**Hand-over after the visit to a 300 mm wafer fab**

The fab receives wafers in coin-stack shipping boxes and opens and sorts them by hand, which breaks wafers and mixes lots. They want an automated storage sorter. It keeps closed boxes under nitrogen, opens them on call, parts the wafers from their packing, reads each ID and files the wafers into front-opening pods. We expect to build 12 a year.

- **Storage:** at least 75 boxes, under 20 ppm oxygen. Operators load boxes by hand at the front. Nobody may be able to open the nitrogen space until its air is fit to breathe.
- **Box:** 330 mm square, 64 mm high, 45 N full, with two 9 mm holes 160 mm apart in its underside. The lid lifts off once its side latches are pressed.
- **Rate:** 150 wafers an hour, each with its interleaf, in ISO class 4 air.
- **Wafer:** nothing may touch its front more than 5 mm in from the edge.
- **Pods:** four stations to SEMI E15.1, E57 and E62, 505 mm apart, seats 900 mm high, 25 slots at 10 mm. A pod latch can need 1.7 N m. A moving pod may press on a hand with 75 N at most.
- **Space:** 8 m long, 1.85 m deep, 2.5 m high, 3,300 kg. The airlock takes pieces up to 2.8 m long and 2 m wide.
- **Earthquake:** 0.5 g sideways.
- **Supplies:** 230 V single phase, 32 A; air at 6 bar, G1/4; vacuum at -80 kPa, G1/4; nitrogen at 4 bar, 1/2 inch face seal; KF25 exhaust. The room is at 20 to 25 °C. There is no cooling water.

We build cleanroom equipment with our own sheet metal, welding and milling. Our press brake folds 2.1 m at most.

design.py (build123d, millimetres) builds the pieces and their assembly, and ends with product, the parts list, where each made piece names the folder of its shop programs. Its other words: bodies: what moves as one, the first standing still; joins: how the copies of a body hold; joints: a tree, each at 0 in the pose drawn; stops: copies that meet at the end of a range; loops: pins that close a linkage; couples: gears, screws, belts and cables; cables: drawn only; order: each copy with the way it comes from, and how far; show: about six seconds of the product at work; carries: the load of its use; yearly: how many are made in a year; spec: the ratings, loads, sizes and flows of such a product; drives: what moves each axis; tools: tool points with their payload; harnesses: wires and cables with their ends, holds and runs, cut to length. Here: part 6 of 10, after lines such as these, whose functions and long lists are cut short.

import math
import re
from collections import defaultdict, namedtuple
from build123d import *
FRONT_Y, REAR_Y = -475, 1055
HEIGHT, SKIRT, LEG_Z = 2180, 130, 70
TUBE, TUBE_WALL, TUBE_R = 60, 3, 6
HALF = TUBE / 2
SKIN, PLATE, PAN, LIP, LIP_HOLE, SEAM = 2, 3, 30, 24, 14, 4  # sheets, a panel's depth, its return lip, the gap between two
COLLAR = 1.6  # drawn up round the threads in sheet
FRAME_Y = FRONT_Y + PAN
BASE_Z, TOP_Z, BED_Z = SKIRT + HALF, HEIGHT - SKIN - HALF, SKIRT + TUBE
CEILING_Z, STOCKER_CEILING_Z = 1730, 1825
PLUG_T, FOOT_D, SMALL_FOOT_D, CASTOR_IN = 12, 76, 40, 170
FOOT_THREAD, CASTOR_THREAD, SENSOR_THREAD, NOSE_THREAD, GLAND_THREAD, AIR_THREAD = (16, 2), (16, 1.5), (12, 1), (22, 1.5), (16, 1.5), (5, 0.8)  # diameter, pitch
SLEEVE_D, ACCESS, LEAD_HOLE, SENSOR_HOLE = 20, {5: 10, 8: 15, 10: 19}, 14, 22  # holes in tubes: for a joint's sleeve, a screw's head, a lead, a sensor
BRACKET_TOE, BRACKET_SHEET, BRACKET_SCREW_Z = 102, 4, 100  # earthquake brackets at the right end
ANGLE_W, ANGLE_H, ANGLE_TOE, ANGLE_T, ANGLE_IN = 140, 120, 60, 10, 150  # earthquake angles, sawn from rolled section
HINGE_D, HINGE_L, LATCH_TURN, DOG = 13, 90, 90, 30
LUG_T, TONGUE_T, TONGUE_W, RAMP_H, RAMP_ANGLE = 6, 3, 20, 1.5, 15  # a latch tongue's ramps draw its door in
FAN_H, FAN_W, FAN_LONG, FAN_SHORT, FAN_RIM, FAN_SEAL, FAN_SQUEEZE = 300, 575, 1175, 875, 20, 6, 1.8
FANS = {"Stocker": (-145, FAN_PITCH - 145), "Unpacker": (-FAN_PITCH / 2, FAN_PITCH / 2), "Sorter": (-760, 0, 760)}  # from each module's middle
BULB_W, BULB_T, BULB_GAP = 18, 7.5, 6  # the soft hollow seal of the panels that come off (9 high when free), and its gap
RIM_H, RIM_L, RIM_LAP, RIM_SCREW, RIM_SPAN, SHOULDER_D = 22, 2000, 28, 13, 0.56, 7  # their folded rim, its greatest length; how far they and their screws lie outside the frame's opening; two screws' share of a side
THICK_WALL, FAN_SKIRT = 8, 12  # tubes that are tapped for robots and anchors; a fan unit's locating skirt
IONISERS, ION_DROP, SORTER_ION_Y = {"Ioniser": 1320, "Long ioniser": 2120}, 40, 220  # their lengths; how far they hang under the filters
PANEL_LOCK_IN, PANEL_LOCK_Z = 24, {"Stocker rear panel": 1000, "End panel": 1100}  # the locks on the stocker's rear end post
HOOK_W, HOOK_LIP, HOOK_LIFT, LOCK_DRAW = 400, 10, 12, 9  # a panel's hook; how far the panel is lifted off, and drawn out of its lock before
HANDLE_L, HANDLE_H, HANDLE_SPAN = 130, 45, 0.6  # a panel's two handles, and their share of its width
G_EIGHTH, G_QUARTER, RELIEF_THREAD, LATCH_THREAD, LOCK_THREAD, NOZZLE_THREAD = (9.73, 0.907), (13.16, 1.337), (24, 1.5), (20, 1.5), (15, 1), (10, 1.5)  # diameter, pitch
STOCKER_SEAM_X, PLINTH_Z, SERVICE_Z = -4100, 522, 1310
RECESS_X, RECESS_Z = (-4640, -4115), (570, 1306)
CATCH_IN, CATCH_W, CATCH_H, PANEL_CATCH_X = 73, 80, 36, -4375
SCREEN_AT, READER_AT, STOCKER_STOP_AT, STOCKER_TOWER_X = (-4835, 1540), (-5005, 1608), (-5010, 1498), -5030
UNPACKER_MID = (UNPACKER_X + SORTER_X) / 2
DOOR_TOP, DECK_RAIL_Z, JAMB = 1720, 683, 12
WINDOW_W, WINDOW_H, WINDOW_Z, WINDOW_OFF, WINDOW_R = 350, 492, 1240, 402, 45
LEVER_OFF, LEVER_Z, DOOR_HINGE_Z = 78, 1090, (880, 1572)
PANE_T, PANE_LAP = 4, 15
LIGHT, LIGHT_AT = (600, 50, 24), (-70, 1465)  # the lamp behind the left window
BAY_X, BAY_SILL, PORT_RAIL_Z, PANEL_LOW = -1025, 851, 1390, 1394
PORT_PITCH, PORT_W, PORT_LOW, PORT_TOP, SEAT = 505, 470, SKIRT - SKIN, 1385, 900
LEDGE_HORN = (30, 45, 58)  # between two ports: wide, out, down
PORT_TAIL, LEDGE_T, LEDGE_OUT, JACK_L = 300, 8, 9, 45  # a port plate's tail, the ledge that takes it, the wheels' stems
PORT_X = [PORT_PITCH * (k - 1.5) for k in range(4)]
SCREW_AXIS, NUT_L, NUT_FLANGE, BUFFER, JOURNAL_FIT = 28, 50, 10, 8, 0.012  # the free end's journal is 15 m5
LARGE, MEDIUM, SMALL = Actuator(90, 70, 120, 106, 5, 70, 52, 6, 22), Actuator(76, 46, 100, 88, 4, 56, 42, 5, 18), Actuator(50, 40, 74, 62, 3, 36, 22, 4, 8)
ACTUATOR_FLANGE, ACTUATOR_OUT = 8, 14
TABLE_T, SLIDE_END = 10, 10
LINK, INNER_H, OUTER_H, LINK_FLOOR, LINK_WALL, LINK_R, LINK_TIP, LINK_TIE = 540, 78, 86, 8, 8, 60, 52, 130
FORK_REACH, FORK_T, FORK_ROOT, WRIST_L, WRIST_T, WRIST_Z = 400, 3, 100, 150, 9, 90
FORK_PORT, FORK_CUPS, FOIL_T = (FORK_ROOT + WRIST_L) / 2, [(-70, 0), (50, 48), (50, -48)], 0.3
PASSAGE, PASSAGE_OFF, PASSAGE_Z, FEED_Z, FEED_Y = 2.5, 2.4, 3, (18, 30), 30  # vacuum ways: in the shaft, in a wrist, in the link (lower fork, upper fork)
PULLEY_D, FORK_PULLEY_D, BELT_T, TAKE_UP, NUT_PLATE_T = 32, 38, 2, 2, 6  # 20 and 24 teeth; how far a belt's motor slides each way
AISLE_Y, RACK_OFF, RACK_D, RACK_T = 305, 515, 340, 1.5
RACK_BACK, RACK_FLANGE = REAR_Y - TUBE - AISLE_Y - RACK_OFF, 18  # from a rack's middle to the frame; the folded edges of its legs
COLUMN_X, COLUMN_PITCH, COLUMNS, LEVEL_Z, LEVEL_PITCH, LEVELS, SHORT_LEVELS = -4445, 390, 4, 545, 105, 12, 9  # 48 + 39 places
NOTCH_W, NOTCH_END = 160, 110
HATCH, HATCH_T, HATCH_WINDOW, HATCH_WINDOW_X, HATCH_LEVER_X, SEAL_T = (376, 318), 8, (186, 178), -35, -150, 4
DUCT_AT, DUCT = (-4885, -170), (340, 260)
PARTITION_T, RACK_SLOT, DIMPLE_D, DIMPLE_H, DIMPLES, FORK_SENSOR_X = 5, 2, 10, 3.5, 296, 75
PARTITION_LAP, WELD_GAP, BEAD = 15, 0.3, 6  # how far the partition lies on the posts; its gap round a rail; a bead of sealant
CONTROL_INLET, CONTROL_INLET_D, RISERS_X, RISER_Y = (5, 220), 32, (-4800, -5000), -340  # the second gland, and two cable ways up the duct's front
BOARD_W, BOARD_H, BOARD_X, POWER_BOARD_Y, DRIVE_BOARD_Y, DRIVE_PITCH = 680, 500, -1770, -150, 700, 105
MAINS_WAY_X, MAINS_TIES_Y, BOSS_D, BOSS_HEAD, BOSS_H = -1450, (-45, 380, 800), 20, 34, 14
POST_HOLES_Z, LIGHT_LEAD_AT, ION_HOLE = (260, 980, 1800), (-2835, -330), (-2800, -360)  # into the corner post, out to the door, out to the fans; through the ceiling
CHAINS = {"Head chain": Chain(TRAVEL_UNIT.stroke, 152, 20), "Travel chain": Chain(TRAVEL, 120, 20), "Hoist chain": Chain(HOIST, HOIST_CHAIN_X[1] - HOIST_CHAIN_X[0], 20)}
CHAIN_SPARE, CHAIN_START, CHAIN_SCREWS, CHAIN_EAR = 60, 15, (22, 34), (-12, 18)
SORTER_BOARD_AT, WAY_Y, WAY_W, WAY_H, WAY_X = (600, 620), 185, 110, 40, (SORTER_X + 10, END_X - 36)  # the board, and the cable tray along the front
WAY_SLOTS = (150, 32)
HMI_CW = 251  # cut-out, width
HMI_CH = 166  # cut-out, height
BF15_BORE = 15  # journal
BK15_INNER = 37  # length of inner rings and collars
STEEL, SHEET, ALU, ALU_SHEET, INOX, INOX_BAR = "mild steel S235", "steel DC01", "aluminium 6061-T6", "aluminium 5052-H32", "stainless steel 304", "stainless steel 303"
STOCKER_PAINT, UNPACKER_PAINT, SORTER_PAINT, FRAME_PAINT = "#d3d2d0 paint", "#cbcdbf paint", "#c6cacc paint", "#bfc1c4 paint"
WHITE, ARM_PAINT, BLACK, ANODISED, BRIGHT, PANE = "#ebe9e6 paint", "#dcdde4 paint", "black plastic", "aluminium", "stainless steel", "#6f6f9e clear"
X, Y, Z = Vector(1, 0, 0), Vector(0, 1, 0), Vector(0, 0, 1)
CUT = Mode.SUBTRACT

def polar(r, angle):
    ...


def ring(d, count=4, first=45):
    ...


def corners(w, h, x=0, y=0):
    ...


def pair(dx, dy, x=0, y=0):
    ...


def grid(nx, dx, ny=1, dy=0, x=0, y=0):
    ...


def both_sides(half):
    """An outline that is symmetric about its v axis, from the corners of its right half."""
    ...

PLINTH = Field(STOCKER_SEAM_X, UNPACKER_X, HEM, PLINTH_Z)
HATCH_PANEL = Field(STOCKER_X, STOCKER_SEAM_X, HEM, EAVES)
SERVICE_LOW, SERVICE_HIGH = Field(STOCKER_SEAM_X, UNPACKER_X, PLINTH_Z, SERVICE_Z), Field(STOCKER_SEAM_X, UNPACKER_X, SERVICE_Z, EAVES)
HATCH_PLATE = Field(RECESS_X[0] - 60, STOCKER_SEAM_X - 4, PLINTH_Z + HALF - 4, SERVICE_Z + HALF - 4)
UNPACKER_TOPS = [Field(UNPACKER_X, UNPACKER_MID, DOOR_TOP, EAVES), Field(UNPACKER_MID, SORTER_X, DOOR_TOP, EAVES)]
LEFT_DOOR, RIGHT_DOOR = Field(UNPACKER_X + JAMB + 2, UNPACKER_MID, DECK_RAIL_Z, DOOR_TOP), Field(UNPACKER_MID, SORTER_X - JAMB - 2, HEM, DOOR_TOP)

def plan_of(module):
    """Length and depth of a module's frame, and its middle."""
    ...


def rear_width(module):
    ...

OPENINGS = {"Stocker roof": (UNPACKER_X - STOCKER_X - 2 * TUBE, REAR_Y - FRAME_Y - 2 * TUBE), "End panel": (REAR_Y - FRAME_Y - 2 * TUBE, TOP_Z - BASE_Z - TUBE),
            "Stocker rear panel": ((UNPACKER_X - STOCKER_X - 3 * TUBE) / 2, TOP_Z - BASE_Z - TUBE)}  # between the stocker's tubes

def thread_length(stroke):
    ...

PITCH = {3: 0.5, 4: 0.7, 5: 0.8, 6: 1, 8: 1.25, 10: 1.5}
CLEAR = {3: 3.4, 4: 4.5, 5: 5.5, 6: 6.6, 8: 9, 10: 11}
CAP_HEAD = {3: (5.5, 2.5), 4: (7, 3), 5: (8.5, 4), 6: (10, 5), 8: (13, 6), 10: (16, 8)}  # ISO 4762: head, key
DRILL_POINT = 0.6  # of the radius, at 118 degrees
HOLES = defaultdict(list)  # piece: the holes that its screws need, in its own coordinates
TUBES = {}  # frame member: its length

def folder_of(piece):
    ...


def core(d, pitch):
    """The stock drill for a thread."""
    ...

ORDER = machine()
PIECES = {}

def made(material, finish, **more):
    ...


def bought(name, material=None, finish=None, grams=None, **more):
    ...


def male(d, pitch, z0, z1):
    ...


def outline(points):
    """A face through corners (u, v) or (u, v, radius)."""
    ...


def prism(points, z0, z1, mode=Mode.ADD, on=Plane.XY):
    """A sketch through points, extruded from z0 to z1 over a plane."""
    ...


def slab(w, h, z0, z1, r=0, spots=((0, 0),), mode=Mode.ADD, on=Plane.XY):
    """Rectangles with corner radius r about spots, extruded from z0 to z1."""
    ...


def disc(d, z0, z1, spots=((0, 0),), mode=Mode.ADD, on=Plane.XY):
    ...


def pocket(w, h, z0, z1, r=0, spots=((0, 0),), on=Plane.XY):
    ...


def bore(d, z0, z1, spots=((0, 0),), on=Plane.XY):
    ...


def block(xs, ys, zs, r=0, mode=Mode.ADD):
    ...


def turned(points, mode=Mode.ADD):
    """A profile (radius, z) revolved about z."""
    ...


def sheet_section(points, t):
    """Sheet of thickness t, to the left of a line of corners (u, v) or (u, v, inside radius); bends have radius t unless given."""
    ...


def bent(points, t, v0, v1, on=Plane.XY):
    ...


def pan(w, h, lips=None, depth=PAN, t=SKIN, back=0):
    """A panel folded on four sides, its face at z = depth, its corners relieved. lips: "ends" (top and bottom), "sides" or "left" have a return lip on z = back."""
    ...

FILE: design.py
def rimmed(w, h, t):
    """A sheet on z = 0, its edges folded outward."""
    for on, across, along in ((Plane.XZ, w, h), (Plane.YZ, h, w)):
        half = min(along / 2 - 2 * t - 0.5, RIM_L / 2)
        bent(both_sides([(across / 2, RIM_H), (across / 2, 0)])[::-1], t, -half, half, on)


def rimmed_sheet(piece):
    """The sheet over an opening of the stocker."""
    rimmed(*(size + 2 * RIM_LAP for size in OPENINGS[piece]), SKIN)
    screw_holes(piece)


def panel_hook(reach):
    """A leg on the panel's back (z = 0), a shelf that lies on a rail (y = 0), and a lip behind the rail."""
    bent([(25, 0), (0, 0), (0, -reach), (-HOOK_LIP, -reach)], SKIN, -HOOK_W / 2, HOOK_W / 2, Plane.YZ)


def bulb_seal(w, h):
    """A hollow seal about a rectangle's outline, spliced at the corners; drawn solid and half as far squeezed as it sits"""
    slab(w + BULB_W, h + BULB_W, 0, BULB_T)
    pocket(w - BULB_W, h - BULB_W, 0, BULB_T)


def corner_fills(w, h, z, depth=PAN):
    """Fills the four reliefs of a pan whose lips lie on that level."""
    slab(LIP_HOLE, PAN, z, z + depth - SKIN / 2, 0, corners(w - SKIN - LIP_HOLE, h - SKIN - PAN))
    with BuildPart(mode=Mode.PRIVATE) as sheet:
        pan(w, h, "ends", z + depth, back=z)
    add(sheet.part, mode=CUT)


def edge_seal(field):
    """A service panel's seal: its carrier grips the folded sides, its bulb runs on along both lips, and a bonded block stops each corner."""
    w, h = field.size
    bulb_seal(w - BULB_W, h - 2 * LIP_HOLE)
    slab(PLATE, h - 2 * PAN, BULB_T, BULB_T + 12, 0, pair(w - 2 * SKIN - PLATE, 0))
    corner_fills(w, h, BULB_T, PAN - BULB_GAP)


def square_tube(piece, wall=TUBE_WALL):
    r = TUBE_R - TUBE_WALL
    slab(TUBE, TUBE, 0, TUBES[piece], r + wall)
    pocket(TUBE - 2 * wall, TUBE - 2 * wall, 0, TUBES[piece], r)


def hole_cutter(spot, way, rim, point=0):
    """A hole's wall (radius, height) revolved about a way, ending flat or in a drill's point."""
    return Plane(spot, z_dir=way).location * Solid.revolve(Plane.XZ * outline([(0, rim[0][1]), *rim, (0, rim[-1][1] - point * rim[-1][0])]), 360, Axis.Z)


def drilled(d, spot, way, depth, thread=0, thread_depth=0):
    """A drilled way from a spot, against way; its mouth may be tapped or reamed."""
    mouth = [(thread / 2, 0), (thread / 2, -thread_depth)] * bool(thread)
    add(hole_cutter(spot, way, [*mouth, (d / 2, -thread_depth), (d / 2, -depth)], DRILL_POINT), mode=CUT)


def screw_holes(piece):
    """Clearance holes, counterbores, countersinks, and threads with their core holes, for all that is screwed through or into a piece."""
    cutters, is_made = [], "bought" not in PIECES["make_" + folder_of(piece)]
    for kind, d, spot, way, depth, sink in HOLES[piece]:
        clear = CLEAR.get(d, d) / 2
        if kind == "tap":
            end, pilot = -depth - 2 * PITCH[d], core(d, PITCH[d]) / 2
            rim = [(d / 2, 0), (d / 2, end)] + [(pilot, end), (pilot, end - 2 * PITCH[d])] * is_made
        elif kind == "flat":
            rim = [(1.12 * d, 0), (clear, clear - 1.12 * d), (clear, -depth)]
        elif kind == "clear":
            rim = [(CAP_HEAD[d][0] / 2 + 0.75, z) for z in (sink, 0) if sink] + [(clear, 0), (clear, -depth)]
        else:
            rim = [(d / 2, 0), (d / 2, -depth)]
        cutters.append(hole_cutter(spot, way, rim, DRILL_POINT * (kind in ("tap", "reamed") and is_made)))
    add(cutters, mode=CUT)


def collars(piece, grip, d=5):
    """A drawn collar behind each thread of that size in a sheet that lies grip under the screws' heads."""
    for hole in HOLES[piece]:
        if hole.kind == "tap" and hole.d == d:
            disc(hole.d + SKIN, -grip - SKIN - COLLAR, -grip - SKIN, on=Plane(hole.at, z_dir=hole.way))


def sector(r, a0, a1, z0, z1, mode=Mode.ADD, on=Plane.XY):
    revolve(on.location * Rot(0, 0, a0) * (Plane.XZ * outline([(0, z0), (r, z0), (r, z1), (0, z1)])), Axis(on.origin, on.z_dir), a1 - a0, mode=mode)


def stop_pin(d, z0, z1, on=Plane.XY):
    """The pin of a bought pivot, with the dog that ends its swing."""
    disc(d, z0, z1, on=on)
    sector(d / 2 + 2, 0, DOG, z0, z0 + 4, on=on)


def stop_socket(d, z0, z1, span, on=Plane.XY):
    """Its socket; span: how far the pin turns in it."""
    bore(d + 0.1, z0, z1, on=on)
    sector(d / 2 + 2.2, span[0] - 0.2, span[1] + DOG + 0.2, z0, z0 + 4.4, CUT, on)


def floor_sheet(module, slots):
    long, deep, *_ = plan_of(module)
    slab(long - 2 * TUBE_R, deep - 2 * TUBE_R, 0, SKIN)
    if slots:
        pocket(TUBE + 6, TUBE + 6, 0, SKIN, 3, corners(long - TUBE, deep - TUBE))
        pocket(10, 280, 0, SKIN, 0, slots)
    else:  # a tight floor lies close round the posts, to which it is welded
        pocket(2 * TUBE, 2 * TUBE, 0, SKIN, TUBE_R, corners(long, deep))


def ceiling_sheet(module, fan):
    long, deep, *_ = plan_of(module)
    slab(long - 2 * TUBE, deep - 2 * TUBE, 0, PLATE)
    pocket(FAN_W - 2 * FAN_RIM, fan - 2 * FAN_RIM, 0, PLATE, 10, [(u, 0) for u in FANS[module]])


def roof_sheet(module):
    long, deep, *_ = plan_of(module)
    slab(long - SEAM, deep - 2 * SEAM, 0, SKIN, 3)
    pocket(40, 600, 0, SKIN, 10, [spot for u in FANS[module] for spot in grid(7, 70, x=u)])


def rear_sheet(module):
    rimmed(rear_width(module), TOP_Z - BASE_Z + TUBE, SKIN)


def pane(w, h, r):
    slab(w + 2 * PANE_LAP, h + 2 * PANE_LAP, 0, PANE_T, r + PANE_LAP)


def gasket(w, h, wide, t=SEAL_T):
    slab(w + 2 * wide, h + 2 * wide, 0, t, wide + 4)
    pocket(w, h, 0, t, 4)


def cable_gland(hole, grip, long):
    hexagon(hole + 6, 0, 7)
    turned([(0, -12), (hole / 2, -12), (hole / 2, 10), (hole / 2 + 3, 10), (hole / 2 + 3, long, 6), (0, long)])
    bore(hole - 8, -12, long - 16)
    bore(grip, long - 16, long)


def standing_board(w):
    bent([(BOARD_H, 0), (0, 0), (0, -55)], PLATE, -w / 2, w / 2, Plane.YZ)


def fan_unit(long):
    slab(FAN_W, long, 0, 70)
    slab(FAN_W - 4, long - 4, 70, FAN_H, 4)
    pocket(FAN_W - 2 * FAN_RIM, long - 2 * FAN_RIM, 0, 4)
    slab(FAN_W - 2 * FAN_RIM - 2, long - 2 * FAN_RIM - 2, -FAN_SKIRT, 4, 10)  # the skirt, which drops into the ceiling's opening
    pocket(FAN_W - 2 * FAN_RIM - 6, long - 2 * FAN_RIM - 6, -FAN_SKIRT, 4, 8)
    bore(266, FAN_H - 60, FAN_H)
    disc(110, FAN_H - 60, FAN_H - 10)


def rail_bar(length, play=0, mode=Mode.ADD):
    w, n, h = 10 + play, 7.3 + play, 17.5
    prism(both_sides([(w, -play), (w, 8), (n, 10), (n, 12), (w, 14), (w, h - 1 + play), (w - 1, h + play)]), -length / 2, length / 2, mode, Plane.YZ)


def cylinder_barrel(stroke):
    """ISO 6432, bore 20: the shoulder on z = 0, the nose thread M22 x 1.5 above it."""
    end = -60 - stroke
    turned([(4.1, 20), (11, 20), (11, 0), (13.5, 0), (13.5, -16), (10.7, -16), (10.7, end + 16), (13.5, end + 16), (13.5, end), (0, end), (0, end + 15), (10, end + 15), (10, -15), (4.1, -15)])


def end_switches(end, side):
    """Two reed switches on a rail along the barrel, which share one lead."""
    slab(3, 3, end + 16, -16, 0, [tuple(side * 12)[:2]])
    for z in (end + 18, -42):
        slab(6, 6, z, z + 24, 1, [tuple(side * 13.5)[:2]])


def rod_lock(side):
    """The housing of the lock's spring and piston, on the front cap."""
    disc(14, 11, 28, on=Plane((0, 0, -8), z_dir=side))


def cylinder_rod(stroke):
    turned([(0, -45 - stroke), (9.95, -45 - stroke), (9.95, -15 - stroke), (4, -15 - stroke), (4, 43.3), (3.3, 44), (0, 44)])


def slide_body(size):
    """A bought slide's base, with the T-slot in which its table runs from stop to stop."""
    run = size.stroke + size.table
    slab(run + 2 * SLIDE_END, size.width, 0, size.height, 1)
    pocket(run, size.width * 0.6, size.height - 7, size.height - 3)
    pocket(run, size.width * 0.3, size.height - 3, size.height)


def slide_motor(size, square, long):
    end = -(size.stroke + size.table) / 2 - SLIDE_END
    slab(square, square, end - long, end, 5, [(0, size.height / 2)], on=Plane.YZ)


def slide_table(size):
    slab(size.table, size.width, size.height + 0.5, size.height + TABLE_T, 2)
    slab(size.table, size.width * 0.3 - 0.1, size.height - 3.05, size.height + 0.5)
    slab(size.table, size.width * 0.6 - 0.1, size.height - 6.95, size.height - 3.05)


def actuator_case(a):
    shaft = a.bore / 2 + 5.05
    turned([(shaft, ACTUATOR_FLANGE), (a.flange / 2, ACTUATOR_FLANGE), (a.flange / 2, 0), (a.body / 2 - 0.05, 0), (a.body / 2 - 0.05, -a.length, 2), (shaft + 4, -a.length), (shaft + 4, 4 - a.length), (shaft, 4 - a.length)])


def actuator_output(a):
    shaft = a.bore / 2 + 5
    turned([(a.bore / 2, ACTUATOR_OUT), (a.out / 2, ACTUATOR_OUT), (a.out / 2, 1), (shaft, 1), (shaft, 3.95 - a.length), (shaft + 3, 3.95 - a.length), (shaft + 3, 1 - a.length), (a.bore / 2, 1 - a.length)])


def ball_screw(stroke):
    long, journal = thread_length(stroke), (BF15_BORE + JOURNAL_FIT) / 2
    turned([(0, -20), (7, -20), (journal, -19), (journal, 0), (10, 0), (10, long), (7.5, long), (7.5, long + 45.5), (6, long + 45.5), (6, long + 60), (0, long + 60)])

def lock_thread(stroke):
    return male(*LOCK_THREAD, thread_length(stroke) + BK15_INNER - 3, thread_length(stroke) + 45.5)


def ball_nut():
    disc(62, 0, NUT_FLANGE)
    pocket(62, 10, 0, NUT_FLANGE, 0, pair(0, 56))
    disc(38.9, NUT_FLANGE, NUT_L)
    bore(20.1, 0, NUT_L)


def pulley(d, bore_d, z=0, long=12, flanges=(True, True)):
    """Teeth of 5 mm pitch, drawn at the pitch line; flanges: below and above. A driver has one only, so that its belt slips on."""
    disc(d, z, z + long)
    for flanged, level in zip(flanges, (z, z + long - 1)):
        if flanged:
            disc(d + 5, level, level + 1)
    bore(bore_d, z, z + long)


def belt(span, d):
    slab(span + d + 2 * BELT_T, d + 2 * BELT_T, 0, 9, d / 2 + BELT_T, [(span / 2, 0)])
    pocket(span + d, d, 0, 9, d / 2, [(span / 2, 0)])


def energy_chain(piece, side=-Y):
    """Two side bands with a crossbar at each link, and the screw holes of the fixed end; the links' joints are left out."""
    stroke, across, h = CHAINS[piece]
    bend, half = (stroke + CHAIN_SPARE) / 2, h / 2 - 0.5
    for inset, mode in ((0, Mode.ADD), (2, CUT)):
        t, far = h / 2 - inset, bend + across / 2 + h / 2 - inset
        prism(sheet_section([(CHAIN_START, -t), (far, -t, across / 2 - t), (far, across + t, across / 2 - t), (stroke / 2 + CHAIN_START, across + t)], 2 * t), inset - half, half - inset, mode)
    pocket(18, h, 2 - half, half - 2, 0, [(u, 0) for u in range(50, int(bend) - 10, 30)])
    for u in CHAIN_SCREWS:
        bore(8, 0, h / 2, on=Plane((u, 0, 0), z_dir=-side))
    screw_holes(piece)


def link_outline(length, near, far, z0, z1, mode=Mode.ADD, until=None):
    """Two round ends and their tangents; until: cut square at that x."""
    lean = math.degrees(math.acos((near - far) / length))
    (u0, v0), (u1, v1) = polar(near, lean), polar(far, lean)
    u1 += length
    if until:
        u1, v1 = until, v0 + (v1 - v0) * (until - u0) / (u1 - u0)
    with BuildSketch(Plane.XY.offset(z0)) as sketch:
        with BuildLine():
            ThreePointArc((u0, v0), (-near, 0), (u0, -v0))
            Line((u0, -v0), (u1, -v1))
            Line((u1, -v1), (u1, v1)) if until else ThreePointArc((u1, -v1), (length + far, 0), (u1, v1))
            Line((u1, v1), (u0, v0))
        make_face()
        if until:
            fillet(sketch.vertices().group_by(Axis.X)[-1], 12)
    extrude(sketch.sketch, z1 - z0, dir=Z, mode=mode)


def link_tub(length, height, near, cable):
    """A milled link: open on top from its hub to the seat of the next actuator."""
    link_outline(length, near, LINK_TIP, 0, height)
    link_outline(length, near - LINK_WALL, LINK_TIP - LINK_WALL, LINK_FLOOR, height, CUT, length - 62)
    bore(MEDIUM.body, LINK_FLOOR, height, [(length, 0)])
    pocket(60, 26, LINK_FLOOR, height, 0, [(length - 50, 0)])
    bore(cable, 0, LINK_FLOOR)
    bore(5, 0, LINK_FLOOR, grid(1, 0, 3, 12, LINK_TIE, 6))  # for cable ties


def fork_channel(half):
    """The outline of a fork's Y-shaped vacuum channel, so wide to each side."""
    (branch, _), (tip, y), _ = FORK_CUPS
    side = [(FORK_PORT - FORK_REACH - half, half, half), (branch - half, half, 2), (branch - half, y + half, 30 + half), (tip + half, y + half, half), (tip + half, y - half, half), (branch + half, y - half, 30 - half)]
    return side + [(u, -v, r) for u, v, r in reversed(side)]


def wrist_plate(bore_d):
    """Takes the vacuum from the shaft to the fork's seat."""
    prism([(-26, -26, 25), (WRIST_L, -34, 4), (WRIST_L, 34, 4), (-26, 26, 25)], 0, WRIST_T)
    block((FORK_ROOT, WRIST_L), (-40, 40), (WRIST_T - FORK_T, WRIST_T), mode=CUT)
    bore(bore_d, 0, WRIST_T)
    drilled(PASSAGE, (WRIST_L, 0, PASSAGE_Z), X, WRIST_L - 3)
    drilled(2, (FORK_PORT, 0, WRIST_T - FORK_T), Z, WRIST_T - FORK_T - PASSAGE_Z)


def rack_shelf(places):
    """z = 0 on its top, the aisle toward -y: a fork notch and four dimples at each place, a slot for each divider."""
    half, middles = places * COLUMN_PITCH / 2 + 4.5, [u for u, _ in grid(places, COLUMN_PITCH)]
    bent([(RACK_BACK, -18), (RACK_BACK, 0), (-RACK_D / 2, 0)], RACK_T, -half, half, Plane.YZ)
    pocket(NOTCH_W, RACK_D, -RACK_T, 0, 15, [(u, NOTCH_END - RACK_D / 2) for u in middles])
    pocket(RACK_SLOT, RACK_D, -RACK_T, 0, 0, grid(places + 1, COLUMN_PITCH, y=-RACK_D / 2))
    with Locations(*[(*spot, 0) for u in middles for spot in corners(DIMPLES, DIMPLES, u)]):
        Cone(DIMPLE_D / 2 + DIMPLE_H, DIMPLE_D / 2, DIMPLE_H, align=(Align.CENTER, Align.CENTER, Align.MIN))
        with Locations((0, 0, -RACK_T)):
            Cone(DIMPLE_D / 2 + DIMPLE_H, DIMPLE_D / 2, DIMPLE_H, align=(Align.CENTER, Align.CENTER, Align.MIN), mode=CUT)


def rail_device(w, h, d, nose):
    """A device on a 35 mm top-hat rail, whose lips take the rail's flanges."""
    prism(both_sides([(h / 2, 0), (h / 2, d * 0.7), (nose / 2, d * 0.7), (nose / 2, d)]), -w / 2, w / 2, on=Plane.YZ)
    prism(both_sides([(13.7, 0), (13.7, 4.5), (17.5, 4.5), (17.5, 5.5)]), -w / 2, w / 2, CUT, Plane.YZ)


def plate_device(w, h, d):
    """A device with a fixing ear above and below."""
    slab(min(w, 40), h + 32, 0, 3, 3)
    slab(w, h, 0, d, 2)


def regulator_plates(count, x, y, z):
    """What stands out under a manifold of its pressure regulator plates: the spring housings and their locked screws."""
    slab(13 * count - 3, 24, z, z + 16, 0, [(x, y - 12)])
    disc(8, 24 - y, 36 - y, grid(count, 13, x=x, y=z + 8), on=Plane.XZ)


def hexagon(across, z0, z1, mode=Mode.ADD):
    prism(ring(across / math.cos(math.radians(30)), 6, 0), z0, z1, mode)


def cap_screw(d, length):
    head, key = CAP_HEAD[d]
    turned([(0, -length), (0.38 * d, -length), (d / 2, 0.12 * d - length), (d / 2, 0), (head / 2, 0), (head / 2, 0.9 * d), (head / 2 - 0.08 * d, d), (0, d)])
    hexagon(key, 0.45 * d, d, CUT)


def button_screw(d, length):
    turned([(0, -length), (0.38 * d, -length), (d / 2, 0.12 * d - length), (d / 2, 0), (0.95 * d, 0), (0.95 * d, 0.08 * d), (0.86 * d, 0.22 * d), (0.38 * d, 0.55 * d), (0, 0.55 * d)])
    hexagon(0.6 * d, 0.22 * d, 0.55 * d, CUT)


def flat_screw(d, length):
    turned([(0, -length), (0.38 * d, -length), (d / 2, 0.12 * d - length), (d / 2, -0.62 * d), (1.12 * d, 0), (0, 0)])
    hexagon(2 * d / 3, -0.44 * d, 0, CUT)


def set_screw(d, length):
    turned([(0, -length), (0.38 * d, -length), (d / 2, 0.12 * d - length), (d / 2, 0), (0, 0)])
    hexagon(d / 2, -0.39 * min(length, 2.5 * d), 0, CUT)


# ---------------------------------------------------------------- frames
@made(STEEL, FRAME_PAINT)
def make_front_end_post():
    with BuildPart() as piece:
        square_tube("Front end post")
        screw_holes("Front end post")
    return piece.part


@made(STEEL, FRAME_PAINT)
def make_stocker_front_sill():
    with BuildPart() as piece:
        square_tube("Stocker front sill")
        screw_holes("Stocker front sill")
    return piece.part


@made(STEEL, FRAME_PAINT)
def make_stocker_rail():
    with BuildPart() as piece:
        square_tube("Stocker rail")
    return piece.part


@made(STEEL, FRAME_PAINT)
def make_stocker_top_rail():
    with BuildPart() as piece:
        square_tube("Stocker top rail")
        screw_holes("Stocker top rail")
    return piece.part


@made(STEEL, FRAME_PAINT)
def make_front_post():
    with BuildPart() as piece:
        square_tube("Front post")
        screw_holes("Front post")
    return piece.part


@made(STEEL, FRAME_PAINT)
def make_front_joint_post():
    with BuildPart() as piece:
        square_tube("Front joint post")
        screw_holes("Front joint post")
    return piece.part


@made(STEEL, FRAME_PAINT)
def make_side_sill():
    with BuildPart() as piece:
        square_tube("Side sill")
        screw_holes("Side sill")
    return piece.part


@made(STEEL, FRAME_PAINT)
def make_cross_rail():
    with BuildPart() as piece:
        square_tube("Cross rail")
    return piece.part


@made(STEEL, FRAME_PAINT)
def make_roof_rail():
    with BuildPart() as piece:
        square_tube("Roof rail")
        screw_holes("Roof rail")
    return piece.part


@made(STEEL, FRAME_PAINT)
def make_rear_end_post():
    with BuildPart() as piece:
        square_tube("Rear end post")
        screw_holes("Rear end post")
    return piece.part


@made(STEEL, FRAME_PAINT)
def make_stocker_rear_sill():
    with BuildPart() as piece:
        square_tube("Stocker rear sill")
        screw_holes("Stocker rear sill")
    return piece.part


@made(STEEL, FRAME_PAINT)
def make_stocker_rear_rail():
    with BuildPart() as piece:
        square_tube("Stocker rear rail")
        screw_holes("Stocker rear rail")
    return piece.part


@made(STEEL, FRAME_PAINT)
def make_rear_post():
    with BuildPart() as piece:
        square_tube("Rear post")
        screw_holes("Rear post")
    return piece.part


@made(STEEL, FRAME_PAINT)
def make_rear_joint_post():
    with BuildPart() as piece:
        square_tube("Rear joint post")
        screw_holes("Rear joint post")
    return piece.part


@made(STEEL, FRAME_PAINT)
def make_stocker_mullion():
    with BuildPart() as piece:
        square_tube("Stocker mullion")
        screw_holes("Stocker mullion")
    return piece.part


@made(STEEL, FRAME_PAINT)
def make_hatch_rail():
    with BuildPart() as piece:
        square_tube("Hatch rail")
    return piece.part


@made(STEEL, FRAME_PAINT)
def make_service_sill():
    with BuildPart() as piece:
        square_tube("Service sill")
        screw_holes("Service sill")
    return piece.part


@made(STEEL, FRAME_PAINT)
def make_service_rail():
    with BuildPart() as piece:
        square_tube("Service rail")
        screw_holes("Service rail")
    return piece.part


@made(STEEL, FRAME_PAINT)
def make_bed_bearer():
    with BuildPart() as piece:
        square_tube("Bed bearer", THICK_WALL)
        screw_holes("Bed bearer")
    return piece.part


@made(STEEL, FRAME_PAINT)
def make_stocker_rear_mullion():
    with BuildPart() as piece:
        square_tube("Stocker rear mullion")
        screw_holes("Stocker rear mullion")
    return piece.part


@made(STEEL, FRAME_PAINT)
def make_plenum_mullion():
    with BuildPart() as piece:
        square_tube("Plenum mullion")
    return piece.part


@made(STEEL, FRAME_PAINT)
def make_stub_leg():
    with BuildPart() as piece:
        square_tube("Stub leg", THICK_WALL)
        screw_holes("Stub leg")
    return piece.part


@made(STEEL, FRAME_PAINT)
def make_unpacker_front_sill():
    with BuildPart() as piece:
        square_tube("Unpacker front sill")
        screw_holes("Unpacker front sill")
    return piece.part


@made(STEEL, FRAME_PAINT)
def make_front_deck_rail():
    with BuildPart() as piece:
        square_tube("Front deck rail")
        screw_holes("Front deck rail")
    return piece.part


@made(STEEL, FRAME_PAINT)
def make_unpacker_ceiling_rail():
    with BuildPart() as piece:
        square_tube("Unpacker ceiling rail")
        screw_holes("Unpacker ceiling rail")
    return piece.part


@made(STEEL, FRAME_PAINT)
def make_unpacker_top_rail():
    with BuildPart() as piece:
        square_tube("Unpacker top rail")
        screw_holes("Unpacker top rail")
    return piece.part


@made(STEEL, FRAME_PAINT)
def make_corner_post():
    with BuildPart() as piece:
        square_tube("Corner post")
        screw_holes("Corner post")
    return piece.part


@made(STEEL, FRAME_PAINT)
def make_joint_rail():
    with BuildPart() as piece:
        square_tube("Joint rail")
        screw_holes("Joint rail")
    return piece.part


@made(STEEL, FRAME_PAINT)
def make_rear_deck_rail():
    with BuildPart() as piece:
        square_tube("Rear deck rail")
        screw_holes("Rear deck rail")
    return piece.part


@made(STEEL, FRAME_PAINT)
def make_unpacker_rear_rail():
    with BuildPart() as piece:
        square_tube("Unpacker rear rail")
        screw_holes("Unpacker rear rail")
    return piece.part


@made(STEEL, FRAME_PAINT)
def make_lid_rail():
    with BuildPart() as piece:
        square_tube("Lid rail")
        screw_holes("Lid rail")
    return piece.part


@made(STEEL, FRAME_PAINT)
def make_bin_post():
    with BuildPart() as piece:
        square_tube("Bin post")
    return piece.part


@made(STEEL, FRAME_PAINT)
def make_bay_post():
    with BuildPart() as piece:
        square_tube("Bay post")
        screw_holes("Bay post")
    return piece.part


@made(STEEL, FRAME_PAINT)
def make_port_sill():
    with BuildPart() as piece:
        square_tube("Port sill")
        screw_holes("Port sill")
    return piece.part


@made(STEEL, FRAME_PAINT)
def make_sorter_ceiling_rail():
    with BuildPart() as piece:
        square_tube("Sorter ceiling rail")
        screw_holes("Sorter ceiling rail")
    return piece.part


@made(STEEL, FRAME_PAINT)
def make_sorter_top_rail():
    with BuildPart() as piece:
        square_tube("Sorter top rail")
        screw_holes("Sorter top rail")
    return piece.part


@made(STEEL, FRAME_PAINT)
def make_console_post():
    with BuildPart() as piece:
        square_tube("Console post")
        screw_holes("Console post")
    return piece.part


@made(STEEL, FRAME_PAINT)
def make_sorter_cross_rail():
    with BuildPart() as piece:
        square_tube("Sorter cross rail")
        screw_holes("Sorter cross rail")
    return piece.part


@made(STEEL, FRAME_PAINT)
def make_sorter_rear_rail():
    with BuildPart() as piece:
        square_tube("Sorter rear rail")
        screw_holes("Sorter rear rail")
    return piece.part


@made(STEEL, FRAME_PAINT)
def make_door_post():
    with BuildPart() as piece:
        square_tube("Door post")
        screw_holes("Door post")
    return piece.part


@made(STEEL, FRAME_PAINT)
def make_bay_mullion():
    with BuildPart() as piece:
        square_tube("Bay mullion")
        screw_holes("Bay mullion")
    return piece.part


@made(STEEL, FRAME_PAINT)
def make_port_lintel():
    with BuildPart() as piece:
        square_tube("Port lintel")
        screw_holes("Port lintel")
    return piece.part


@made(STEEL, FRAME_PAINT)
def make_port_mullion():
    with BuildPart() as piece:
        square_tube("Port mullion")
    return piece.part


@made(STEEL, FRAME_PAINT)
def make_sorter_rear_mullion():
    with BuildPart() as piece:
        square_tube("Sorter rear mullion")
        screw_holes("Sorter rear mullion")
    return piece.part


@made(STEEL, FRAME_PAINT)
def make_robot_bearer():
    with BuildPart() as piece:
        square_tube("Robot bearer", THICK_WALL)
        screw_holes("Robot bearer")
    return piece.part


@made(STEEL, FRAME_PAINT)
def make_aligner_pedestal():
    with BuildPart() as piece:
        square_tube("Aligner pedestal")
    return piece.part


@made(STEEL, FRAME_PAINT)
def make_foot_plug():
    """Closes a post and takes the M16 stud of its foot."""
    with BuildPart() as piece:
        slab(TUBE, TUBE, 0, PLUG_T, TUBE_R)
        bore(FOOT_THREAD[0], 0, PLUG_T)
    return piece.part


def levelling_foot(base):
    turned([(0, 0), (base / 2, 0), (base / 2, 8), (14, 20), (8, 20), (8, 125), (0, 125)])
    hexagon(22, 20, 30)


@bought("levelling foot M16 x 100, base 76, 1000 kg", "steel", "blackened steel", 420, threads=[male(*FOOT_THREAD, 30, 125)])
def make_levelling_foot():
    with BuildPart() as piece:
        levelling_foot(FOOT_D)
    return piece.part


@bought("levelling foot M16 x 100, base 40, 800 kg", "steel", "blackened steel", 280, threads=[male(*FOOT_THREAD, 30, 125)])
def make_small_foot():
    with BuildPart() as piece:
        levelling_foot(SMALL_FOOT_D)
    return piece.part


@bought("low machine castor 75 x 40, stem M16 x 1.5 x 61, 400 kg", "steel and nylon", BLACK, 1100, threads=[male(*CASTOR_THREAD, 0, 61)])
def make_castor():
    """Its stem goes through both walls of the sill; it hangs clear of the floor once the machine is levelled."""
    with BuildPart() as piece:
        disc(16, 0, 61)
        disc(56, -14, 0)
        prism([(-24, -14), (24, -14), (18, -98, 14), (-18, -98, 14)], -26, 26, on=Plane.XZ)
        disc(75, -20, 20, [(0, -82)], on=Plane.XZ)
    return piece.part


@made(STEEL, "grey paint")
def make_floor_bracket():
    """Straddles a leg and takes one floor anchor."""
    with BuildPart() as piece:
        bent(both_sides([(HALF + BRACKET_SHEET, 118), (HALF + BRACKET_SHEET, 0)])[::-1], BRACKET_SHEET, -HALF + 8, BRACKET_TOE, Plane.YZ)
        prism([(-HALF, -1), (66, -1), (66, 12), (44, 20), (20, 40), (-HALF, 40)], -40, 40, CUT, Plane.XZ)  # a short sole, where the legs are low
        prism([(20, 119), (BRACKET_TOE + 1, 42), (BRACKET_TOE + 1, 119)], -40, 40, CUT, Plane.XZ)
        bore(14, 0, 4, [(BRACKET_TOE - 18, 0)])
        screw_holes("Floor bracket")
    return piece.part


@made(STEEL, "zinc steel")
def make_floor_angle():
    """Its toe is shimmed once the machine is level, and takes two M12 floor anchors."""
    with BuildPart() as piece:
        prism([(0, 0), (ANGLE_TOE, 0), (ANGLE_TOE, ANGLE_T), (ANGLE_T, ANGLE_T), (ANGLE_T, ANGLE_H), (0, ANGLE_H)], -ANGLE_W / 2, ANGLE_W / 2, on=Plane.YZ)
        bore(14, 0, ANGLE_T, pair(ANGLE_W - 50, 0, 0, (ANGLE_TOE + ANGLE_T) / 2))
        screw_holes("Floor angle")
    return piece.part


@made(INOX, BRIGHT)
def make_stocker_floor():
    """Gas-tight"""
    with BuildPart() as piece:
        floor_sheet("Stocker", [])
        screw_holes("Stocker floor")
    return piece.part


@made(INOX, BRIGHT)
def make_unpacker_floor():
    """Slotted for the downflow"""
    with BuildPart() as piece:
        _, _, x, y = plan_of("Unpacker")
        floor_sheet("Unpacker", grid(12, 55, 4, 330, -380))
        tie_holes(0, SKIN, [(MAINS_WAY_X - x, v - y) for v in MAINS_TIES_Y], (20, 0))
        screw_holes("Unpacker floor")
    return piece.part


@made(INOX, BRIGHT)
def make_sorter_floor():
    """Slotted for the downflow"""
    with BuildPart() as piece:
        floor_sheet("Sorter", grid(28, 80, 3, 300))
    return piece.part


@made(INOX, BRIGHT)
def make_stocker_ceiling():
    """Carries the fan units, and the return duct under its third opening"""
    with BuildPart() as piece:
        long, _, x, y = plan_of("Stocker")
        ceiling_sheet("Stocker", FAN_LONG)
        pocket(2 * PARTITION_T, REAR_Y - FRAME_Y, 0, PLATE, 0, [(long / 2 - TUBE, 0)])
        pocket(DUCT[0] - 20, DUCT[1] - 20, 0, PLATE, 10, [(DUCT_AT[0] - x, DUCT_AT[1] - y)])
        bore(LEAD_HOLE, 0, PLATE, [(RISERS_X[1] - x, RISER_Y - y)])
        screw_holes("Stocker ceiling")
    return piece.part


@made(INOX, BRIGHT)
def make_unpacker_ceiling():
    with BuildPart() as piece:
        _, _, x, y = plan_of("Unpacker")
        ceiling_sheet("Unpacker", FAN_LONG)
        bore(LEAD_HOLE, 0, PLATE, [(u - x, v - y) for u, v in (LIGHT_LEAD_AT, ION_HOLE)])
        screw_holes("Unpacker ceiling")
    return piece.part


@made(INOX, BRIGHT)
def make_sorter_ceiling():
    with BuildPart() as piece:
        ceiling_sheet("Sorter", FAN_SHORT)
        screw_holes("Sorter ceiling")
    return piece.part


@made(STEEL, FRAME_PAINT)
def make_port_jamb():
    """Closes the gap beside the last port."""
    with BuildPart() as piece:
        block((-30, 0), (0, LUG_T), (0, PORT_RAIL_Z - HALF - BED_Z))
    return piece.part


@made(STEEL, FRAME_PAINT)
def make_port_ledge():
    """Under the port sill: each port's shoulders stand on two teeth, and its tail lies between them. Horns part the bays."""
    with BuildPart() as piece:
        wide, out, down = LEDGE_HORN
        block((PORT_X[0] - PORT_W / 2, PORT_X[-1] + PORT_W / 2), (-LEDGE_OUT, TUBE - TUBE_R), (0, LEDGE_T))
        pocket(PORT_TAIL + 0.5, 2 * LEDGE_OUT + 1, 0, LEDGE_T, 0, [(u, -LEDGE_OUT) for u in PORT_X])
        for u, _ in grid(3, PORT_PITCH):
            bent([(-LEDGE_OUT, LEDGE_T), (-out, LEDGE_T, 12), (-out, LEDGE_T - down)], LEDGE_T, u - wide / 2, u + wide / 2, Plane.YZ)
    return piece.part


@made(STEEL, FRAME_PAINT)
def make_pedestal_cap():
    with BuildPart() as piece:
        slab(160, 90, 0, 10, 5)
        screw_holes("Pedestal cap")
    return piece.part


@made(INOX, BRIGHT)
def make_cable_tray():
    """Two lengths run behind the ports; slotted for ties and the downflow"""
    with BuildPart() as piece:
        half = (WAY_X[1] - WAY_X[0]) / 2
        bent(both_sides([(WAY_W / 2, WAY_H), (WAY_W / 2, 0)])[::-1], SKIN, 1, half, Plane.YZ)
        pocket(24, 8, 0, SKIN, 3, grid(7, WAY_SLOTS[0], 3, WAY_SLOTS[1], 4 * WAY_SLOTS[0]))
    return piece.part


@made(INOX, BRIGHT)
def make_sorter_board():
    with BuildPart() as piece:
        standing_board(BOARD_W)
        screw_holes("Sorter board")
    return piece.part


@bought("rail power supply 48 V 10 A 480 W, with spring clip for a 35 mm rail", "aluminium", ANODISED, 1039)
def make_arm_supply():
    with BuildPart() as piece:
        rail_device(85, 125, 131, 110)
    return piece.part


@bought("air and vacuum distributor with three 3/2 vacuum valves and pressure sensors, 24 V", "aluminium", ANODISED, 1100)
def make_air_block():
    with BuildPart() as piece:
        plate_device(220, 88, 40)
        slab(15, 70, 40, 70, 1, grid(3, 18, x=70))
        screw_holes("Air block")
    return piece.part


@made(STEEL, FRAME_PAINT)
def make_end_door_keeper():
    """The strip behind which the end door's tongues catch"""
    with BuildPart() as piece:
        block((0, 36), (-500, 500), (0, LUG_T))
        screw_holes("End door keeper")
    return piece.part


@made(STEEL, FRAME_PAINT)
def make_door_keeper():
    """The strip behind the meeting edges of the two doors"""
    with BuildPart() as piece:
        slab(2 * (LEVER_OFF - 24), CEILING_Z - DECK_RAIL_Z - TUBE, 0, LUG_T)
    return piece.part


@made(STEEL, UNPACKER_PAINT)
def make_door_jamb():
    with BuildPart() as piece:
        block((-JAMB / 2, JAMB / 2), (-PAN, 0), (0, DOOR_TOP - SKIRT))
    return piece.part


@made(STEEL, FRAME_PAINT)
def make_catch_lug():
    with BuildPart() as piece:
        prism([(-20, 0), (20, 0), (20, 58, 6), (-20, 58, 6)], 0, LUG_T)
        screw_holes("Catch lug")
    return piece.part


@made(STEEL, FRAME_PAINT)
def make_joint_sleeve():
    """Blind, so that the stocker stays gas-tight"""
    with BuildPart() as piece:
        r = SLEEVE_D / 2 - 0.1
        turned([(0, 0), (r - 1.5, 0), (r, -1.5), (r, 1.5 - TUBE), (r - 1.5, -TUBE), (0, -TUBE)])
        screw_holes("Joint sleeve")
    return piece.part


@bought("fan filter unit 1175 x 575, U15, 980 m3/h, 230 V 150 W", "aluminium", ANODISED, 29000)
def make_long_fan_unit():
    with BuildPart() as piece:
        fan_unit(FAN_LONG)
    return piece.part


@bought("fan filter unit 875 x 575, U15, 720 m3/h, 230 V 110 W", "aluminium", ANODISED, 22000)
def make_short_fan_unit():
    with BuildPart() as piece:
        fan_unit(FAN_SHORT)
    return piece.part


@made("foam", "black rubber")
def make_short_fan_gasket():
    """Closed-cell EPDM, drawn unsqueezed: the fan units lie on it by their weight, as on a ceiling grid"""
    with BuildPart() as piece:
        w, h, pitch = FAN_W - 2 * FAN_RIM + 8, FAN_SHORT - 2 * FAN_RIM + 8, FANS["Sorter"][-1]
        slab(2 * pitch + w + 20, h + 20, 0, FAN_SEAL, 14)
        pocket(w, h, 0, FAN_SEAL, 4, grid(3, pitch))
        pocket(pitch - w - 20, h, 0, FAN_SEAL, 4, grid(2, pitch))
    return piece.part


@made("foam", "black rubber")
def make_twin_fan_gasket():
    """Closed-cell EPDM under each of the paired fan units, drawn unsqueezed"""
    with BuildPart() as piece:
        gasket(FAN_W - 2 * FAN_RIM + 8, FAN_LONG - 2 * FAN_RIM + 8, 10, FAN_SEAL)
    return piece.part


def ionising_bar(piece):
    """The bar with its emitters, on a bracket at each end."""
    long = IONISERS[piece]
    slab(28, 24, 0, 3, 0, pair(long + 22, 0))
    slab(3, 24, 3, ION_DROP, 0, pair(long - 3, 0))
    slab(long, 30, ION_DROP, ION_DROP + 55, 3)
    disc(8, ION_DROP + 55, ION_DROP + 62, grid(long // 60, 60))
    screw_holes(piece)


@bought("ionising bar 1320 on end brackets, 24 V 12 W", "ABS", "white plastic", 1450)
def make_ioniser():
    with BuildPart() as piece:
        ionising_bar("Ioniser")
    return piece.part


@bought("ionising bar 2120 on end brackets, 24 V 16 W", "aluminium", "white plastic", 2300)
def make_long_ioniser():
    with BuildPart() as piece:
        ionising_bar("Long ioniser")
    return piece.part


@bought("LED machine light 600, 24 V 12 W, self-adhesive", "PC", "white plastic", 380)
def make_work_light():
    with BuildPart() as piece:
        prism(both_sides([(LIGHT[1] / 2, 0), (LIGHT[1] / 2, LIGHT[2], 8)]), -LIGHT[0] / 2, LIGHT[0] / 2, on=Plane.YZ)
    return piece.part


# ---------------------------------------------------------------- skin
@made(SHEET, STOCKER_PAINT)
def make_stocker_roof():
    with BuildPart() as piece:
        rimmed_sheet("Stocker roof")
    return piece.part


@made(SHEET, UNPACKER_PAINT)
def make_unpacker_roof():
    with BuildPart() as piece:
        roof_sheet("Unpacker")
        screw_holes("Unpacker roof")
    return piece.part


@made(SHEET, SORTER_PAINT)
def make_sorter_roof():
    with BuildPart() as piece:
        roof_sheet("Sorter")
        screw_holes("Sorter roof")
    return piece.part


@made(SHEET, STOCKER_PAINT)
def make_stocker_rear_panel():
    with BuildPart() as piece:
        rimmed_sheet("Stocker rear panel")
    return piece.part


@made(SHEET, STOCKER_PAINT)
def make_stocker_rear_skin():
    with BuildPart() as piece:
        slab(*(size + 2 * RIM_LAP for size in OPENINGS["Stocker rear panel"]), 0, SKIN, 3)
    return piece.part


@made(SHEET, UNPACKER_PAINT)
def make_unpacker_rear_panel():
    with BuildPart() as piece:
        rear_sheet("Unpacker")
        screw_holes("Unpacker rear panel")
    return piece.part


@made(SHEET, UNPACKER_PAINT)
def make_isolator_panel():
    """The rear panel through which the main breaker's handle stands"""
    with BuildPart() as piece:
        rear_sheet("Unpacker")
        screw_holes("Isolator panel")
    return piece.part


@made(SHEET, SORTER_PAINT)
def make_sorter_rear_panel():
    with BuildPart() as piece:
        rear_sheet("Sorter")
        screw_holes("Sorter rear panel")
    return piece.part


@made(SHEET, STOCKER_PAINT)
def make_end_panel():
    with BuildPart() as piece:
        rimmed_sheet("End panel")
    return piece.part


@made(SHEET, SORTER_PAINT)
def make_panel_hook():
    with BuildPart() as piece:
        panel_hook(TUBE + 1)
    return piece.part


@made(SHEET, STOCKER_PAINT)
def make_deep_panel_hook():
    """Lets a panel slide out of its guard lock, or off the isolator's handle, before it is lifted off"""
    with BuildPart() as piece:
        panel_hook(PAN - SKIN + TUBE + LOCK_DRAW + 1)
    return piece.part


@bought("weld-on bow handle 130, round grip 12, 1000 N", STEEL, FRAME_PAINT, 210)
def make_bow_handle():
    """On the end door. Those on the lift-off panels take a hand or a sling"""
    with BuildPart() as piece:
        with BuildLine(Plane.YZ) as bow:
            FilletPolyline(*both_sides([(HANDLE_L / 2, 0), (HANDLE_L / 2, HANDLE_H - 6)]), radius=16)
        with BuildSketch() as grip:
            with Locations((0, HANDLE_L / 2)):
                Circle(6)
        sweep(grip.sketch, bow.line)
        slab(24, 36, 0, PLATE, 4, pair(0, HANDLE_L))
    return piece.part


@bought("self-adhesive EPDM sponge strip 18 x 6, 2 m from the roll", "foam", "black rubber", 40)
def make_seam_seal():
    """Between the rims of the unpacker's two rear panels, drawn half as far squeezed as it sits"""
    with BuildPart() as piece:
        slab(RIM_L, BULB_W, 0, SEAM + 1)
    return piece.part


@made(STEEL, FRAME_PAINT)
def make_lock_lug():
    with BuildPart() as piece:
        prism([(-PANEL_LOCK_IN, -20), (20, -20, 6), (20, 20, 6), (-PANEL_LOCK_IN, 20)], -TUBE_R - LUG_T, -TUBE_R)
        screw_holes("Lock lug")
    return piece.part


@bought("self-adhesive hollow EPDM sponge profile 18 x 9, 60 N a metre at 6 high, 6.7 m from the roll", "foam", "black rubber", 234)
def make_end_seal():
    """Behind the end panel"""
    with BuildPart() as piece:
        bulb_seal(*(size + 2 * RIM_SCREW for size in OPENINGS["End panel"]))
        screw_holes("End seal")
    return piece.part


@bought("self-adhesive hollow EPDM sponge profile 18 x 9, 60 N a metre at 6 high, 7.0 m from the roll", "foam", "black rubber", 245)
def make_roof_seal():
    """Under the roof"""
    with BuildPart() as piece:
        bulb_seal(*(size + 2 * RIM_SCREW for size in OPENINGS["Stocker roof"]))
        screw_holes("Roof seal")
    return piece.part


@bought("self-adhesive hollow EPDM sponge profile 18 x 9, 60 N a metre at 6 high, 6.0 m from the roll", "foam", "black rubber", 210)
def make_rear_seal():
    """Behind the rear panel"""
    with BuildPart() as piece:
        bulb_seal(*(size + 2 * RIM_SCREW for size in OPENINGS["Stocker rear panel"]))
        screw_holes("Rear seal")
    return piece.part


@bought("push-on edge seal with a steel carrier and a hollow EPDM sponge bulb 18 x 9, 60 N a metre at 6 high, 3.8 m from the roll, with four corner blocks", "foam", "black rubber", 230)
def make_low_service_seal():
    with BuildPart() as piece:
        edge_seal(SERVICE_LOW)
        screw_holes("Low service seal")
    return piece.part


@bought("push-on edge seal with a steel carrier and a hollow EPDM sponge bulb 18 x 9, 60 N a metre at 6 high, 4.0 m from the roll, with four corner blocks", "foam", "black rubber", 240)
def make_high_service_seal():
    with BuildPart() as piece:
        edge_seal(SERVICE_HIGH)
        screw_holes("High service seal")
    return piece.part


@bought("self-adhesive closed-cell EPDM foam section 9 x 34, 2.6 m from the roll", "foam", "black rubber", 110)
def make_recess_seal():
    """Lines the recess between hatch plate and hatch panel; drawn nearly as far squeezed as it sits."""
    with BuildPart() as piece:
        w, h = RECESS_X[1] - RECESS_X[0], RECESS_Z[1] - RECESS_Z[0]
        gasket(w, h, 9, PAN - PLATE - SKIN / 2)
    return piece.part


@made(SHEET, STOCKER_PAINT)
def make_plinth():
    with BuildPart() as piece:
        pan(*PLINTH.size, "ends")
        collars("Plinth", TUBE_WALL)
        screw_holes("Plinth")
    return piece.part


@bought("PU sealant for clean rooms, 440 ml from the cartridge", "rubber PU", STOCKER_PAINT, 530)
def make_sealant_bead():
    """In the angle between the frame and the sides and lips of plinth and hatch panel, in their corners, and in the seam between them"""
    with BuildPart() as piece:
        for field in (PLINTH, HATCH_PANEL):
            (w, h), middle = field.size, (field.x, field.z)
            slab(w - 2 * SKIN, h - 2 * LIP, 0, BEAD, 0, [middle])
            pocket(w - 2 * (SKIN + BEAD), h - 2 * (LIP + BEAD), 0, BEAD, 0, [middle])
            slab(LIP_HOLE, PAN, 0, PAN - SKIN / 2, 0, corners(w - SKIN - LIP_HOLE, h - SKIN - PAN, *middle))
        slab(SEAM + 2 * SKIN, PLINTH.size[1] - SKIN, 0, PAN - SKIN / 2, 0, [(STOCKER_SEAM_X, PLINTH.z)])
        for field in (PLINTH, HATCH_PANEL):
            with BuildPart(mode=Mode.PRIVATE) as sheet:
                pan(*field.size, "ends")
            add(Pos(field.x, field.z) * sheet.part, mode=CUT)
        pocket(*HATCH_PLATE.size, 0, BEAD, 0, [(HATCH_PLATE.x, HATCH_PLATE.z)])
        sill = (PLINTH.x0 + HALF, PLINTH.x1 - TUBE)
        block(sill, (PLINTH_Z - HALF - SEAM / 2, PLINTH_Z - LIP - SEAM / 2), (-TUBE_R / 2, 0))  # round the sill's corner
        bore(2 * TUBE_R, *sill, [(PLINTH_Z - HALF + TUBE_R, -TUBE_R)], Plane.YZ)
    return piece.part

@made(SHEET, STOCKER_PAINT)
def make_hatch_panel():
    with BuildPart() as piece:
        pan(*HATCH_PANEL.size, "ends")
        collars("Hatch panel", TUBE_WALL)
        pocket(RECESS_X[1] - RECESS_X[0], RECESS_Z[1] - RECESS_Z[0], PAN - SKIN, PAN, 3, [HATCH_PANEL.own(sum(RECESS_X) / 2, sum(RECESS_Z) / 2)])
        pocket(HMI_CW, HMI_CH, PAN - SKIN, PAN, 1, [HATCH_PANEL.own(*SCREEN_AT)])
        pocket(CATCH_W - 8, CATCH_H - 8, PAN - SKIN, PAN, 3, [HATCH_PANEL.own(PANEL_CATCH_X, HEIGHT - CATCH_IN - 2)])
        screw_holes("Hatch panel")
    return piece.part


@made(SHEET, STOCKER_PAINT)
def make_low_service_panel():
    with BuildPart() as piece:
        pan(*SERVICE_LOW.size, "ends", back=BULB_GAP)
        collars("Low service panel", 0)
        pocket(CATCH_W - 8, CATCH_H - 8, PAN - SKIN, PAN, 3, [(0, z - SERVICE_LOW.z) for z in (PLINTH_Z + CATCH_IN, SERVICE_Z - CATCH_IN)])
        screw_holes("Low service panel")
    return piece.part


@made(SHEET, STOCKER_PAINT)
def make_high_service_panel():
    with BuildPart() as piece:
        pan(*SERVICE_HIGH.size, "ends", back=BULB_GAP)
        collars("High service panel", 0)
        pocket(CATCH_W - 8, CATCH_H - 8, PAN - SKIN, PAN, 3, [(0, z - SERVICE_HIGH.z) for z in (SERVICE_Z + CATCH_IN, HEIGHT - CATCH_IN - 2)])
        screw_holes("High service panel")
    return piece.part


@bought("recessed panel grip 80 x 36 for a captive screw M6, clip-in, with rim gasket and screw seal, IP65", "zinc", "dark grey paint", 90)
def make_panel_catch():
    with BuildPart() as piece:
        slab(CATCH_W, CATCH_H, 0, 3, 6)
        slab(CATCH_W - 8, CATCH_H - 8, -18, 0, 3)
        pocket(CATCH_W - 16, CATCH_H - 16, -14, 3, 3)
        screw_holes("Panel catch")
    return piece.part


@made(SHEET, UNPACKER_PAINT)
def make_unpacker_top_panel():
    with BuildPart() as piece:
        pan(*UNPACKER_TOPS[0].size, "ends")
        collars("Unpacker top panel", TUBE_WALL)
        screw_holes("Unpacker top panel")
    return piece.part


@made(SHEET, UNPACKER_PAINT)
def make_left_door():
    with BuildPart() as piece:
        pan(*LEFT_DOOR.size)
        pocket(WINDOW_W, WINDOW_H, PAN - SKIN, PAN, WINDOW_R, [LEFT_DOOR.own(UNPACKER_MID - WINDOW_OFF, WINDOW_Z)])
        screw_holes("Left door")
    return piece.part


@made(SHEET, UNPACKER_PAINT)
def make_right_door():
    with BuildPart() as piece:
        pan(*RIGHT_DOOR.size)
        pocket(WINDOW_W, WINDOW_H, PAN - SKIN, PAN, WINDOW_R, [RIGHT_DOOR.own(UNPACKER_MID + WINDOW_OFF, WINDOW_Z)])
        screw_holes("Right door")
    return piece.part


@made("PC ESD", PANE)
def make_door_pane():
    with BuildPart() as piece:
        pane(WINDOW_W, WINDOW_H, WINDOW_R)
    return piece.part
